**Kick-off: push cylinder for gripper frames**

Our customers are injection moulding plants that build their own gripper frames for take-out robots, run them on three shifts and pay for the repairs. They need a small pneumatic cylinder that clamps into the frame like a piece of its pipe and pushes a suction pad or pusher toward the moulding.

**Motion and force**
- Stroke 20 mm, moving out at up to 500 mm/s, with no flow control on the frame.
- Push 91.8 N nominal at 0.49 MPa, within 5% over the whole stroke, seal friction not counted.
- Tool of 0.3 kg, on an M4 stud, in any attitude. With the air off, it must go home within 1 s, even hanging down.
- The tool may turn no more than 2° either way.

**Fit**
- Held by the frame's 20 mm pipe connectors, with at least 50 mm of clear clamping length. It must slide through a connector from either end.
- No longer than 95 mm at home, hose connection included, tool excluded.
- Under 60 g, since the robot carries several.
- One switched air line per cylinder: soft tube, 4 mm outside and 2.5 mm inside, 0.3 to 0.49 MPa. Proof pressure is 1.5 times the highest working pressure.

**Use**
- Up to 60 °C, with oil and release-agent mist.
- One stroke about every 15 s. We want 1.5 million strokes, about a year, between seal changes.
- A plant fitter must be able to open it with ordinary spanners and renew the seals from trade stock.

**Business**
- 2,000 a year.
- Works cost of EUR 30 or less, for a selling price near EUR 60.

Processes and suppliers are open.

**Design reasoning**

**What the push leaves for the return**

The 20 mm connector sets the outside, so the bore comes first. A standard 12 mm bore gives 0.49 × 113 = 55 N, far too little. A 16 mm bore gives 0.49 × 201 = 98.5 N and leaves a 2 mm wall.

The lowest push allowed is 0.95 × 91.8 = 87.2 N. That leaves 11.3 N for whatever brings the rod home. At the other end of the stroke, the tool and rod weigh 0.313 × 9.81 = 3.1 N, and I expect about 2 N of seal drag. The return force must fit between these two limits.

**Layout inside a piece of pipe**

| Question | Chosen | Alternative | Why it loses |
|---|---|---|---|
| Return | spring round the rod | air on both sides | needs a second line, and stays out when air is lost |
| Air inlet | on the axis, at the rear | in the barrel's side | a 2 mm wall holds 2.5 turns of M5, and the fitting would not pass a connector |
| Stopping the tool from turning | rod with two flats in a matching hole | second guide rod | outside the barrel it blocks the connectors; inside, it adds a piece and a second guide |
| Closing the barrel | screwed caps | rolled-in ends | a fitter cannot open them |
| Speed limit | fixed orifice in the rear cap | throttle in the line | the brief rules it out |

The length at home adds up as barb 10.5, rear cap 4.5, its spigot 7, piston 8.5, spring room 38, front spigot 7, front cap 6.5 and rod end 3: 85 mm.

**A long, soft spring**

The force may rise little over 20 mm, so the spring is long and well pressed. It has 0.9 mm stainless wire, 15 mm outside diameter, 11.5 active coils and a free length of 81 mm. Its rate is 70,000 × 0.9⁴ / (8 × 14.1³ × 11.5) = 0.178 N/mm.

- Home, 38 mm long: 43 × 0.178 = 7.7 N. After the 3.1 N weight, 4.6 N is left for drag. A 5 N preload would leave only 1.9 N, about the drag itself.
- Full stroke, 18 mm long: 63 × 0.178 = 11.2 N, more than 4 mm short of solid. The wire sees 8 × 11.2 × 14.1 / (π × 0.9³) × 1.09 = about 600 MPa.

The rod's shoulder and a boss on the front cap, both 12.5 mm, centre the spring's ends.

**Rod, guide and piston**

A steel rod of this shape would weigh 4.5 cm³ × 7.85 = 35 g and bring the cylinder to about 72 g. Aluminium weighs 12 g. Hard anodising gives it a wearing surface.

The rod is 7.9 mm round and 5.9 mm across flats, in an 8 × 6 mm hole through all 15 mm of the front cap. The 0.1 mm of play lets it turn about 1.2° each way as cut, and less once coated. The guide is cut in the cap itself; a separate keyed bush would add a piece and a fit to the cost.

An acetal wear ring on the piston is the second support. It stands 0.1 mm proud of the piston's lands. With the cylinder level, at full stroke, the rod's end is 23 mm ahead of the cap, and I take the tool's centre 20 mm further out. The supports are 33.5 mm apart. The ring carries 2.9 × 43 / 33.5 = 3.7 N and the cap's front edge 6.6 N, before any robot acceleration.

**Starting, speed and stopping**

At home the piston rests on the rear cap's rim. A 12 mm recess inside the rim lets the air act on 113 mm², or 34 N at 0.3 MPa, against 7.7 N of spring. Without it, two flat faces would lie together over the orifice, and the start would depend on air creeping between them.

Unthrottled, some 89 N over 20 mm could give the tool up to 1.8 J. A 0.45 mm orifice should hold it to 0.5 m/s, by estimate, so it arrives with 0.5 × 0.313 × 0.5² = 0.04 J. A 2 mm nitrile bumper between the rod's shoulder and the front cap takes this. The spring never carries the air's force.

The spring room breathes through a 1.5 × 0.8 mm groove beside the rod.

**Pieces for 2,000 a year**

Turning from stock suits this volume. A die-casting tool for the caps, at say EUR 10,000, would add EUR 5 to each cylinder in the first year, and the threads would still need cutting. Both caps share one spigot and thread, and both barrel ends are alike, so tools and gauges are shared.

| Piece | Material | Process |
|---|---|---|
| Barrel | aluminium 6063-T6 | turned from tube, honed, anodised |
| Rear cap | aluminium 6061-T6 | turned, flats milled, orifice drilled, anodised |
| Front cap | aluminium 6061-T6 | turned, guide broached, flats milled, hard anodised |
| Piston rod | aluminium 6061-T6 | turned in one piece, flats milled, hard anodised |
| Wear ring | acetal | turned and slit |
| Return spring | stainless steel 304 | coiled, ends closed |
| Bumper | nitrile, 90 Shore A | cut with a steel-rule die |
| U-cup 10 × 16 × 2.55, O-ring 15.5 × 1 | nitrile | bought |
| M5 hose barb with gasket | nickel-plated brass, nylon | bought |

**The air line**

The soft tube pushes over two 3.5 mm ridges on the barb. The rod's M4 thread is blind, so a suction pad takes its vacuum by its own hose. There is no cable.

**Assembly and repair from the rear**

1. Screw the front cap into the barrel. Its flats lie parallel to the guide's and show how it stands.
2. Slide in the spring, through a thin sleeve that covers the rear thread.
3. Fit U-cup, wear ring and bumper to the rod, grease them, and feed the rod in. Hold it out by its flats and draw the sleeve.
4. Screw in the rear cap with its O-ring, free of spring load, and then the barb.

The caps take a 16 mm spanner and the rod a 6 mm one. Medium thread locker holds the caps and still lets a spanner undo them. For new seals the tool, the air tube and the rear cap come off, with the barrel held in its connector; the front cap stays in. The new U-cup needs the sleeve again to pass the thread.

**Check against the brief**

| Target | Verdict |
|---|---|
| Stroke 20 mm | met; air squeezes the bumper about 0.25 mm further, by estimate |
| Push within 5% of 91.8 N | not yet shown: 90.9 N once the piston is off the rear cap's rim and 87.3 N at full stroke clear 87.2 N on nominal sizes only |
| Out at up to 500 mm/s | to be tested |
| 0.3 kg home within 1 s | force met, 4.6 N over the weight, 3.8 N with a spring 10% weak, against about 2 N of drag; time estimated at 0.5 s, to be tested |
| Turn up to 2° | met as cut, 1.2°; wear to 0.17 mm of play would reach 2°, so the endurance test must measure it |
| M4 stud | met, 8 mm of thread |
| 20 mm connector, 50 mm clear | met, 59.9 mm; caps are 19.5 mm |
| Length up to 95 mm | met, 85 mm |
| Under 60 g | met; 46 g nominal, about 49 g when the pieces are added up |
| One line, 0.3 to 0.49 MPa | met; 49 N left at full stroke at 0.3 MPa |
| Proof pressure 0.74 MPa | stress is low: 0.74 × 17.2 / (2 × 1.4) = 4.5 MPa in the thinnest pressed wall, against a yield of about 170 MPa; each cylinder to be tested |
| 60 °C and mist | nitrile, acetal and stainless chosen for it; wiper and shielded vent to be added, release agents to be tested |
| 1.5 million strokes | to be tested |
| Spanners and stock seals | met for opening and for the seals' sizes; refitting also needs the thin sleeve, which must be supplied |
| EUR 30 | not costed, quotes needed before release; stock bar and tube, shared cap threads, the guide cut in the cap and bought seals serve it |

Open before release:
- The push has 0.1 N in hand. A spring 10% strong gives 86.2 N and misses, so springs need a load check. At full stroke the spring may be only 0.8% over its nominal force, so one about 10% softer must be worked out against the return. The bore must measure 16 mm after anodising, as 0.04 mm less costs 0.5 N. Seal drag takes about 2 N more.
- Hanging down, the spring holds the full tool home only while the robot lifts at up to about 1.5 g, or 1.2 g if 10% weak. A faster lift needs a lighter tool, so the buyer must be asked how hard the robots lift.
- There is no wiper, and the vent breathes the air round the mould. The guide depends on clean grease. Against the mist, a wiper and a shielded vent must be added; neither is in the model yet.
- The orifice needs filtered air, which the buyer must confirm; if not, a strainer must go ahead of it.
- The spring is slender, 81 / 14.1 = 5.7, and may bow toward the bore between its guided ends. Above about 5.2 a spring between flat ends can buckle unless guided, so it must be worked out whether the shoulder guides enough of it; if not, the spring must be less slender. The endurance test must watch this.

design.py (build123d, millimetres) builds the pieces and their assembly, and ends with product, the parts list, where each made piece names the folder of its shop programs. Its other words: bodies: what moves as one, the first standing still; joints: a tree, each at 0 in the pose drawn; flexible: thin and springy; stops: copies that meet at the end of a range; springs: their two ends; order: each copy with the way it comes from, and how far; show: about six seconds of the product at work; stands: false if it is held, hung or bolted down; mounted: what a wall, door or bench holds; part_of: the larger machine; yearly: how many are made in a year; spec: the ratings, loads, sizes and flows of such a product; drives: what moves each axis; tools: tool points with their payload.

FILE: design.py
"""Pipe attachment cylinder for the gripper frame of a take-out robot.

Single acting with spring return and a keyed rod: body 20, bore 16, stroke 20.
Every piece is built along its own Z, which points the way the rod goes out.
"""
import math

from build123d import *


# Ratings
STROKE = 20
BAR = 4.9  # highest working pressure
LISTED_PUSH = 91.8  # N at that pressure; the cylinder keeps within 5% of it over the whole stroke
GRAMS = 46
SPEED = 500  # mm/s going out at the highest pressure, as the orifice allows; the way home takes half a second
PAYLOAD = 0.3

# Edges and fits
EDGE = 0.1
LEAD_IN = 0.3
PLAY = 0.1  # off each shaft; anodising takes up to half of it
RAMP = 30  # degrees, where a seal or the rod is pushed in
DRILL_POINT = 118

# Barrel
BARREL_D = 20  # mates with the 20 mm pipe connectors of the gripper frame
BARREL_L = 60.5

# Inside the barrel
BORE = 16  # an ISO 6432 bore, honed to Ra 0.2 and hard anodised
MOUTH_D = 17.2  # centres the cap and takes its O-ring
MOUTH_L = 2.5
MOUTH_RAMP_L = 0.6
CAP_THREAD = 17  # M17 x 0.75; its 4.5 turns bear about 10 kN, against 1.8 kN from tightening and 172 N at proof pressure
CAP_PITCH = 0.75
CAP_CORE = CAP_THREAD - CAP_PITCH
BARREL_THREAD_L = 6  # ends in an undercut, where a cap's thread has 1 mm to spare when its shoulder seats

# Both caps
CAP_D = 19.5  # passes through a connector without touching it
CAP_FLATS = 16  # for a 16 mm spanner
CAP_CHAMFER = 0.8

# The spigot of both caps
SPIGOT_L = 7
PILOT_D = MOUTH_D - PLAY
PILOT_L = 1.1
ORING_BORE = 15.5
ORING_CORD = 1
ORING_SQUEEZE = 0.2
RELIEF_D = MOUTH_D - 2 * (ORING_CORD - ORING_SQUEEZE)  # thread relief, and the O-ring's groove on the rear cap
RELIEF_W = 1.3  # also of the barrel's undercuts
THREAD_CHAMFER = 0.6

# Rear cap
REAR_L = 4.5
REAR_FLAT_L = 2.5
REAR_TURN = -82  # where its thread comes tight

# Air port in the rear cap
PORT = 5  # M5 x 0.8 in a plain face, for any stock M5 fitting with its gasket
PORT_PITCH = 0.8
PORT_CHAMFER = 0.15
PORT_THREAD_L = 6.5
PORT_CORE = PORT - PORT_PITCH
PORT_CORE_L = 8
ORIFICE_D = 0.45  # fixed throttle: with no flow control in the line, the payload meets the bumper at 0.5 m/s, with 0.04 J
RECESS_D = 12  # lets the air reach the piston at home
RECESS_L = 1.5

# Front cap
FRONT_L = 6.5
FRONT_FLAT_L = 3
GUIDE_D = 8  # the double-D hole carries the rod on its arcs and flats, and keys it, all through the cap
GUIDE_FLATS = 6
GUIDE_EDGE = 0.15

# Inside the front cap
GUIDE_LEAD_IN = 0.4  # its ramps turn the rod into line from 15 degrees off
VENT_W = 1.5  # a groove along the guide's far flat, by which the spring room breathes
VENT_H = 0.8
BOSS_L = 1.5  # centres the spring; the bumper lands on its face

# Rod
ROD_D = GUIDE_D - PLAY
ROD_FLATS = GUIDE_FLATS - PLAY  # for a 6 mm spanner; the rod turns 1.2 degrees each way as cut, and 0.6 once anodised
ROD_CORNER = 0.3  # so that no sharp anodised edge runs in the guide
ROD_OUT = 3
ROD_CHAMFER = 0.3
TOOL_THREAD = 4  # M4, for the suction pad's adapter
TOOL_PITCH = 0.7
TOOL_SINK_D = 4.4
TOOL_CORE = TOOL_THREAD - TOOL_PITCH
TOOL_THREAD_L = 8
TOOL_CORE_L = 11

# Piston and stop shoulder
PISTON_D = BORE - 3 * PLAY  # the wear ring keeps its lands off the bore
PISTON_L = 8.5
CUP_GROOVE_D = 10  # for a stock low-friction pneumatic U-cup 10 x 16 x 2.55
CUP_GROOVE_W = 3
CUP_GROOVE_Z = 1.5
RING_GROOVE_D = 14
RING_GROOVE_W = 2.15
RING_GROOVE_Z = 5.4
STOP_D = 12.5  # of the rod's shoulder and the front cap's boss, which hold the spring off the bore
STOP_CHAMFER = 0.4
NECK_D = 5.8  # holds the bumper; the rod's flats run out into it
NECK_W = 2.15

# U-cup, wear ring and bumper
CUP_L = 2.55
CUP_HEEL = 1
CUP_HEEL_GAP = 0.2
CUP_LIP = 0.5
CUP_GRIP = 0.3  # how far the inner lip is bent by the groove
CUP_TOUCH = 0.05  # the sliding lip is drawn nearly as fitted; free, it flares about 0.3, and greased it drags with about 2 N
RING_D = BORE - PLAY
RING_W = 2
RING_SLIT = 1
BUMPER_D = 11.5  # bears on 50 mm2: the air squeezes it 0.25 mm, and the payload's blow 0.45
BUMPER_BORE = 5.5  # stretched 5% into the neck
BUMPER_T = 2
BUMPER_SHORE = 90

# Return spring: 7.7 N at home and 11.2 N at full stroke, 4.5 mm short of solid there, at 600 MPa.
# One that is 10% weak still lifts the payload home against 3.8 N of drag, and holds it there at 1.2 g with none
SPRING_WIRE = 0.9
SPRING_D = 15
SPRING_COILS = 11.5
SPRING_FREE = 81
SHEAR_MODULUS = 70000
SPRING_RATE = SHEAR_MODULUS * SPRING_WIRE ** 4 / (8 * (SPRING_D - SPRING_WIRE) ** 3 * SPRING_COILS)

# Hose barb, for soft tube 4 x 2.5
BARB_L = 10.5
BARB_TIP_D = 2.5
BARB_TIP_R = 0.2
BARB_RIDGE_D = 3.5
BARB_LAND = 0.3
BARB_NECK_D = 2.9
BARB_PITCH = 2.5
BARB_RAMP_L = 1.6

# The barb's root, as on stock miniature M5 fittings
BARB_BORE = 1.6
BARB_HEX = 7
BARB_HEX_L = 2.5
BARB_THREAD_L = 4
GASKET_D = 7
GASKET_BORE = 4  # captive in the undercut of the thread
GASKET_T = 0.5

# Stations along the centre line, from the rear cap's back face, with the rod at home
AXIS_Z = BARREL_D / 2
BARREL_X = REAR_L
FRONT_X = BARREL_X + BARREL_L
PISTON_X = BARREL_X + SPIGOT_L
SPRING_X = PISTON_X + PISTON_L
SEAT_X = FRONT_X - SPIGOT_L
SPRING_FITTED = SEAT_X - SPRING_X
TOOL_X = FRONT_X + FRONT_L + ROD_OUT
ROD_L = TOOL_X - PISTON_X
STOP_Z = SEAT_X - BOSS_L - STROKE - BUMPER_T - PISTON_X

FROM_BASE = (Align.CENTER, Align.CENTER, Align.MIN)


def ramp(length):
    """By how much a lead-in of that length widens a diameter."""
    return 2 * length * math.tan(math.radians(RAMP))


def point(d):
    """The length of a drill's point."""
    return d / 2 / math.tan(math.radians(DRILL_POINT / 2))


UNDERCUT_END = BARREL_THREAD_L + RELIEF_W
BORE_START = UNDERCUT_END + (MOUTH_D - BORE) / ramp(1)  # the cup's lip stays beyond it


def half_section(outline):
    """The face to revolve about Z, from corners given as (diameter, z)."""
    with BuildSketch(Plane.XZ, mode=Mode.PRIVATE) as section:
        with BuildLine():
            Polyline(*[(d / 2, z) for d, z in outline], close=True)
        make_face()
    return Plane.XZ * section.sketch_local


def rim(part, d, z):
    """The circular edges of that diameter at that height."""
    circles = part.edges().filter_by(GeomType.CIRCLE)
    return [e for e in circles if abs(2 * e.radius - d) < 1e-4 and abs(e.arc_center.Z - z) < 1e-4]


def spigot(seat, way):
    """A cap's pilot, relief and thread, from its seat into the barrel."""
    outline = [
        (0, 0), (PILOT_D, 0), (PILOT_D, PILOT_L),
        (RELIEF_D, PILOT_L), (RELIEF_D, PILOT_L + RELIEF_W), (CAP_THREAD, PILOT_L + RELIEF_W),
        (CAP_THREAD, SPIGOT_L - THREAD_CHAMFER), (CAP_THREAD - 2 * THREAD_CHAMFER, SPIGOT_L), (0, SPIGOT_L),
    ]
    return half_section([(d, seat + way * depth) for d, depth in outline])


def beside_flats(across, z):
    """What two spanner flats take off a round, as a sketch at that height."""
    with BuildSketch(mode=Mode.PRIVATE) as waste:
        Rectangle(2 * BARREL_D, 2 * BARREL_D)
        Rectangle(2 * BARREL_D, across, mode=Mode.SUBTRACT)
    return Pos(0, 0, z) * waste.sketch_local


def make_barrel():
    """Both ends are alike: lead-in, sealing mouth, thread, undercut and a ramp into the bore."""
    end = [
        (0, 0), (MOUTH_D + ramp(MOUTH_RAMP_L), 0), (MOUTH_D, MOUTH_RAMP_L), (MOUTH_D, MOUTH_L),
        (CAP_THREAD, MOUTH_L + (MOUTH_D - CAP_THREAD) / 2), (CAP_THREAD, BARREL_THREAD_L),
        (MOUTH_D, BARREL_THREAD_L), (MOUTH_D, UNDERCUT_END), (BORE, BORE_START), (0, BORE_START),
    ]
    with BuildPart() as barrel:
        Cylinder(BARREL_D / 2, BARREL_L, align=FROM_BASE)
        chamfer(barrel.edges().filter_by(GeomType.CIRCLE), LEAD_IN)
        Hole(BORE / 2)
        revolve(half_section(end), Axis.Z, mode=Mode.SUBTRACT)
        revolve(half_section([(d, BARREL_L - z) for d, z in end]), Axis.Z, mode=Mode.SUBTRACT)
    return barrel.part


def make_rear_cap():
    """Shuts the pressure side, carries the port and its orifice, and is the piston's home stop."""
    top = REAR_L + SPIGOT_L
    port = [
        (0, 0), (PORT + 2 * PORT_CHAMFER, 0), (PORT, PORT_CHAMFER), (PORT, PORT_THREAD_L),
        (PORT_CORE, PORT_THREAD_L), (PORT_CORE, PORT_CORE_L), (0, PORT_CORE_L + point(PORT_CORE)),
    ]
    with BuildPart() as cap:
        Cylinder(CAP_D / 2, REAR_L, align=FROM_BASE)
        chamfer(rim(cap, CAP_D, 0), CAP_CHAMFER)
        chamfer(rim(cap, CAP_D, REAR_L), EDGE)
        revolve(spigot(REAR_L, 1), Axis.Z)
        revolve(half_section(port), Axis.Z, mode=Mode.SUBTRACT)
        with Locations((0, 0, top)):
            CounterBoreHole(ORIFICE_D / 2, RECESS_D / 2, RECESS_L)
        extrude(beside_flats(CAP_FLATS, 0), REAR_FLAT_L, dir=(0, 0, 1), mode=Mode.SUBTRACT)
    return cap.part


def make_front_cap():
    """Guides and keys the rod, seats the spring and ends the stroke. Z = 0 is its seat on the barrel."""
    inner = Plane.XY.offset(-SPIGOT_L - BOSS_L)
    through = BOSS_L + SPIGOT_L + FRONT_L
    with BuildPart() as cap:
        Cylinder(CAP_D / 2, FRONT_L, align=FROM_BASE)
        chamfer(rim(cap, CAP_D, FRONT_L), CAP_CHAMFER)
        chamfer(rim(cap, CAP_D, 0), EDGE)
        revolve(spigot(0, -1), Axis.Z)
        with Locations(inner):
            Cylinder(STOP_D / 2, BOSS_L, align=FROM_BASE)
        chamfer(rim(cap, STOP_D, inner.origin.Z), STOP_CHAMFER)
        with BuildSketch(inner):
            Circle(GUIDE_D / 2)
            Rectangle(2 * GUIDE_D, GUIDE_FLATS, mode=Mode.INTERSECT)
        extrude(amount=through, mode=Mode.SUBTRACT)
        chamfer(cap.faces().sort_by(Axis.Z)[-1].inner_wires()[0].edges(), GUIDE_EDGE)
        stop_face = cap.faces().sort_by(Axis.Z)[0]
        chamfer(stop_face.inner_wires()[0].edges(), GUIDE_LEAD_IN, 2 * GUIDE_LEAD_IN / ramp(1), reference=stop_face)
        with BuildSketch(inner):
            Rectangle(VENT_W, GUIDE_FLATS / 2 + VENT_H, align=(Align.CENTER, Align.MIN))
        extrude(amount=through, mode=Mode.SUBTRACT)
        extrude(beside_flats(CAP_FLATS, FRONT_L), FRONT_FLAT_L, dir=(0, 0, -1), mode=Mode.SUBTRACT)
    return cap.part


def make_piston_rod():
    """Piston, stop shoulder, neck and rod in one piece. Z = 0 is the piston's back."""
    tapped_hole = [
        (0, 0), (TOOL_SINK_D, 0), (TOOL_THREAD, (TOOL_SINK_D - TOOL_THREAD) / 2), (TOOL_THREAD, TOOL_THREAD_L),
        (TOOL_CORE, TOOL_THREAD_L), (TOOL_CORE, TOOL_CORE_L), (0, TOOL_CORE_L + point(TOOL_CORE)),
    ]
    turned_end = [(ROD_D - 2 * ROD_CHAMFER, 0), (ROD_D + 2 * ROD_CHAMFER, 0), (ROD_D + 2 * ROD_CHAMFER, 2 * ROD_CHAMFER)]
    with BuildPart() as rod:
        Cylinder(PISTON_D / 2, PISTON_L, align=FROM_BASE)
        Cylinder(STOP_D / 2, STOP_Z, align=FROM_BASE)
        Cylinder(NECK_D / 2, STOP_Z + NECK_W, align=FROM_BASE)
        chamfer(rim(rod, PISTON_D, 0) + rim(rod, PISTON_D, PISTON_L), LEAD_IN)
        chamfer(rim(rod, STOP_D, STOP_Z), STOP_CHAMFER)
        with BuildSketch(Plane.XY.offset(STOP_Z + NECK_W)) as section:
            Circle(ROD_D / 2)
            Rectangle(2 * ROD_D, ROD_FLATS, mode=Mode.INTERSECT)
            fillet([v for v in section.vertices() if abs(v.Y) > 1], ROD_CORNER)
        extrude(amount=ROD_L - STOP_Z - NECK_W)
        for d, z, w in ((CUP_GROOVE_D, CUP_GROOVE_Z, CUP_GROOVE_W), (RING_GROOVE_D, RING_GROOVE_Z, RING_GROOVE_W)):
            revolve(half_section([(d, z), (BORE, z), (BORE, z + w), (d, z + w)]), Axis.Z, mode=Mode.SUBTRACT)
        for outline in (turned_end, tapped_hole):
            revolve(half_section([(d, ROD_L - depth) for d, depth in outline]), Axis.Z, mode=Mode.SUBTRACT)
    return rod.part


def make_wear_ring():
    """Slit, so that it springs over the piston's land and lets no pressure build up behind it."""
    with BuildPart() as ring:
        with BuildSketch():
            Circle(RING_D / 2)
            Circle(RING_GROOVE_D / 2, mode=Mode.SUBTRACT)
            Rectangle(RING_SLIT, RING_D, align=(Align.CENTER, Align.MIN), mode=Mode.SUBTRACT)
        extrude(amount=RING_W)
    return ring.part


def make_return_spring():
    with BuildPart() as spring:
        with BuildSketch():
            Circle(SPRING_D / 2)
            Circle(SPRING_D / 2 - SPRING_WIRE, mode=Mode.SUBTRACT)
        extrude(amount=SPRING_FITTED)
    return spring.part


def make_piston_cup():
    """A U-cup with its lips at Z = 0, toward the port."""
    inner, outer = CUP_GROOVE_D - 2 * CUP_GRIP, BORE + 2 * CUP_TOUCH
    middle, floor = (CUP_GROOVE_D + BORE) / 2, CUP_L - CUP_HEEL
    outline = [
        (inner, 0), (inner + 2 * CUP_LIP, 0), (middle - 2 * CUP_LIP, floor), (middle + 2 * CUP_LIP, floor),
        (outer - 2 * CUP_LIP, 0), (outer, 0), (BORE - 2 * CUP_HEEL_GAP, floor), (BORE - 2 * CUP_HEEL_GAP, CUP_L),
        (CUP_GROOVE_D, CUP_L), (CUP_GROOVE_D, floor),
    ]
    with BuildPart() as cup:
        revolve(half_section(outline), Axis.Z)
    return cup.part


def make_bumper():
    with BuildPart() as bumper:
        Cylinder(BUMPER_D / 2, BUMPER_T, align=FROM_BASE)
        Hole(BUMPER_BORE / 2)
    return bumper.part


def make_o_ring():
    with BuildPart() as ring:
        Torus((ORING_BORE + ORING_CORD) / 2, ORING_CORD / 2)
    return ring.part


def make_barb_gasket():
    with BuildPart() as gasket:
        Cylinder(GASKET_D / 2, GASKET_T, align=FROM_BASE)
        Hole(GASKET_BORE / 2)
    return gasket.part


def make_hose_barb():
    """Z = 0 is the hexagon's face on the gasket."""
    tip = GASKET_T - BARB_L
    first, second = tip + BARB_PITCH, tip + 2 * BARB_PITCH
    tail = [
        (0, tip), (BARB_TIP_D, tip), (BARB_RIDGE_D, first - BARB_LAND), (BARB_RIDGE_D, first), (BARB_NECK_D, first),
        (BARB_NECK_D, second - BARB_RAMP_L), (BARB_RIDGE_D, second - BARB_LAND), (BARB_RIDGE_D, second), (BARB_NECK_D, second),
        (BARB_NECK_D, 0), (0, 0),
    ]
    stud = [(0, 0), (GASKET_BORE, 0), (GASKET_BORE, GASKET_T), (PORT, GASKET_T), (PORT, BARB_THREAD_L), (0, BARB_THREAD_L)]
    turned_corners = [(BARB_HEX - EDGE, -BARB_HEX_L), (2 * BARB_HEX, -BARB_HEX_L), (2 * BARB_HEX, 0)]
    with BuildPart() as barb:
        with BuildSketch():
            RegularPolygon(BARB_HEX / 2, 6, major_radius=False)
        extrude(amount=-BARB_HEX_L)
        revolve(half_section(turned_corners), Axis.Z, mode=Mode.SUBTRACT)
        revolve(half_section(tail), Axis.Z)
        fillet(rim(barb, BARB_TIP_D, tip), BARB_TIP_R)
        revolve(half_section(stud), Axis.Z)
        chamfer(rim(barb, PORT, BARB_THREAD_L), PORT_PITCH / 2)
        Hole(BARB_BORE / 2)
    return barb.part


def station(x, turn=0):
    """A place on the centre line, with the piece's Z along the product's X."""
    return Location((x, 0, AXIS_Z), (0, 90, turn))


def thread(male, d, pitch, start, end):
    return {"male": male, "d": d, "pitch": pitch, "from": [0, 0, start], "to": [0, 0, end]}


if __name__ == "__main__":
    assembly = Compound(children=[
        station(BARREL_X) * make_barrel(),  # Barrel-1
        station(0, REAR_TURN) * make_rear_cap(),  # Rear cap-1
        station(FRONT_X) * make_front_cap(),  # Front cap-1
        station(PISTON_X) * make_piston_rod(),  # Piston rod-1
        station(PISTON_X + CUP_GROOVE_Z + CUP_GROOVE_W - CUP_L) * make_piston_cup(),  # Piston cup-1
        station(PISTON_X + RING_GROOVE_Z + (RING_GROOVE_W - RING_W) / 2) * make_wear_ring(),  # Wear ring-1
        station(PISTON_X + STOP_Z) * make_bumper(),  # Bumper-1
        station(SPRING_X) * make_return_spring(),  # Return spring-1
        station(BARREL_X + PILOT_L + RELIEF_W / 2) * make_o_ring(),  # O-ring-1
        station(-GASKET_T) * make_barb_gasket(),  # Barb gasket-1
        station(-GASKET_T) * make_hose_barb(),  # Hose barb-1
    ])

FORWARD, BACK = [1, 0, 0], [-1, 0, 0]
AIR_FORCE = BAR / 10 * math.pi * BORE ** 2 / 4
PUSH_HOME = round(AIR_FORCE - SPRING_RATE * (SPRING_FREE - SPRING_FITTED), 1)
PUSH_OUT = round(PUSH_HOME - SPRING_RATE * STROKE, 1)
HARD_ANODISED = "#6b5c42 anodised aluminium"
BARB_FITTING = "miniature barb fitting M5 with captive gasket, for tube 4 x 2.5, nickel-plated brass, 10 bar"

# Supply: air at 3 to 4.9 bar from the robot's 3/2 valve, by a tube on the barb. Nothing here is electric.
# When the valve drops, the air leaves the same way and the spring brings the rod home.
product = {
    "name": "Pipe attachment cylinder, 20 mm stroke",
    "yearly": 2000,
    "pieces": {
        "Barrel": {"folder": "barrel", "material": "aluminium 6063-T6", "finish": "natural anodised aluminium", "threads": [
            thread(False, CAP_THREAD, CAP_PITCH, MOUTH_L, BARREL_THREAD_L),
            thread(False, CAP_THREAD, CAP_PITCH, BARREL_L - MOUTH_L, BARREL_L - BARREL_THREAD_L)]},
        "Rear cap": {"folder": "rear_cap", "material": "aluminium 6061-T6", "finish": "natural anodised aluminium", "threads": [
            thread(True, CAP_THREAD, CAP_PITCH, REAR_L + PILOT_L + RELIEF_W, REAR_L + SPIGOT_L),
            thread(False, PORT, PORT_PITCH, 0, PORT_THREAD_L)]},
        "Front cap": {"folder": "front_cap", "material": "aluminium 6061-T6", "finish": HARD_ANODISED, "threads": [
            thread(True, CAP_THREAD, CAP_PITCH, -PILOT_L - RELIEF_W, -SPIGOT_L)]},
        "Piston rod": {"folder": "piston_rod", "material": "aluminium 6061-T6", "finish": HARD_ANODISED, "threads": [
            thread(False, TOOL_THREAD, TOOL_PITCH, ROD_L, ROD_L - TOOL_THREAD_L)]},
        "Wear ring": {"folder": "wear_ring", "material": "acetal (POM)", "finish": "white plastic", "flexible": True},
        "Return spring": {"folder": "return_spring", "material": "stainless steel 304", "finish": "stainless steel"},
        "Bumper": {"folder": "bumper", "material": "rubber NBR", "finish": "black rubber"},
        "Piston cup": {"bought": "low-friction pneumatic piston seal, U-cup 10 x 16 x 2.55, NBR, 10 bar", "material": "rubber NBR", "finish": "black rubber"},
        "O-ring": {"bought": f"ORING {ORING_BORE}x{ORING_CORD}", "material": "rubber NBR"},
        "Barb gasket": {"bought": BARB_FITTING, "material": "PA6", "finish": "white plastic"},
        "Hose barb": {"bought": BARB_FITTING, "material": "brass C360", "finish": "nickel", "threads": [
            thread(True, PORT, PORT_PITCH, GASKET_T, BARB_THREAD_L)]},
    },
    "bodies": {
        "body": ["Barrel-1", "Rear cap-1", "Front cap-1", "O-ring-1", "Barb gasket-1", "Hose barb-1", "Return spring-1"],
        "rod": ["Piston rod-1", "Piston cup-1", "Wear ring-1", "Bumper-1"],
    },
    "joints": [{"name": "stroke", "type": "slide", "on": "body", "moves": "rod", "at": [FRONT_X, 0, AXIS_Z], "axis": FORWARD, "range": [0, STROKE]}],
    "stops": [
        {"joint": "stroke", "at": 0, "between": ["Piston rod-1", "Rear cap-1"]},
        {"joint": "stroke", "at": STROKE, "between": ["Bumper-1", "Front cap-1"]},
    ],
    "springs": [{"copy": "Return spring-1", "from": ["rod", [SPRING_X, 0, AXIS_Z]], "to": ["body", [SEAT_X, 0, AXIS_Z]]}],
    # The air only pushes: at 4.9 bar with 90.9 N at home and 87.3 N at full stroke, at 3 bar with 49 N there; the spring alone pulls back
    "drives": [{"joint": "stroke", "by": ["Barrel-1", "Piston rod-1"], "rated": PUSH_OUT, "peak": PUSH_HOME, "speed": SPEED}],
    "tools": [{"on": "Piston rod-1", "at": [TOOL_X, 0, AXIS_Z], "payload_kg": PAYLOAD}],
    # Cup, wear ring, bumper and O-ring are stretched over what lies in their way; spring and cup pass the barrel's thread in a sleeve.
    # The caps are screwed in to 6 N m and the barb to 1 N m, with medium thread locker that a spanner undoes; all are listed as straight moves
    "order": [
        {"put": ["Barrel-1"]},
        {"put": ["Front cap-1"], "from": FORWARD, "travel": 12},  # its spanner flats show how the guide lies
        {"put": ["Return spring-1"], "from": BACK, "travel": 60},  # two thirds of its free length lie in the bore
        {"group": "piston", "steps": [
            {"put": ["Piston rod-1"]},
            {"put": ["Piston cup-1"], "from": BACK, "travel": 10},
            {"put": ["Wear ring-1"], "from": FORWARD, "travel": 60},
            {"put": ["Bumper-1"], "from": FORWARD, "travel": 45},
        ]},
        # The rod threads the spring before it presses it, and finds the guide while the piston is still in the gripper.
        # It is pushed on through and held out by its flats, so that the rear cap's thread starts without load.
        {"put": ["@piston"], "from": BACK, "travel": 100},
        {"group": "tail", "steps": [
            {"put": ["Rear cap-1"]},
            {"put": ["O-ring-1"], "from": FORWARD, "travel": 10},
        ]},
        {"put": ["@tail"], "from": BACK, "travel": 12},
        {"put": ["Hose barb-1", "Barb gasket-1"], "from": BACK, "travel": 10},
    ],
    "show": [
        {"move": {"stroke": STROKE}, "seconds": 1.2},
        {"move": {"stroke": STROKE}, "seconds": 0.8},
        {"move": {"stroke": 0}, "seconds": 1.2},
        {"move": {"stroke": 0}, "seconds": 0.6},
        {"move": {"stroke": STROKE}, "seconds": 0.5},
        {"move": {"stroke": STROKE}, "seconds": 0.8},
        {"move": {"stroke": 0}, "seconds": 0.9},
    ],
    "stands": False,
    "mounted": ["Barrel-1"],
    "part_of": "gripper frame of a take-out robot",
    "spec": {
        "size": [BARB_L + TOOL_X, BARREL_D, BARREL_D],
        "grams": GRAMS,
        "mates": [["Piston rod-1", "M4"], ["Rear cap-1", "M5"]],  # the barrel also mates with a 20 mm pipe connector and the barb with tube 4 x 2.5
        "loads": [{"in": "Barrel-1", "bar": BAR}, {"on": "Piston rod-1", "newtons": LISTED_PUSH, "way": BACK, "at": [TOOL_X, 0, AXIS_Z]}],
        "work": [{"drive": "stroke", "by": "fluid", "out": "stroke", "travel": STROKE, "newtons": PUSH_OUT, "rated": AIR_FORCE}],
        "flows": [{"of": "air", "bar": BAR, "in": [1 - BARB_L, 0, AXIS_Z], "out": [PISTON_X - RECESS_L / 2, 0, AXIS_Z], "bore": ORIFICE_D}],
    },
}
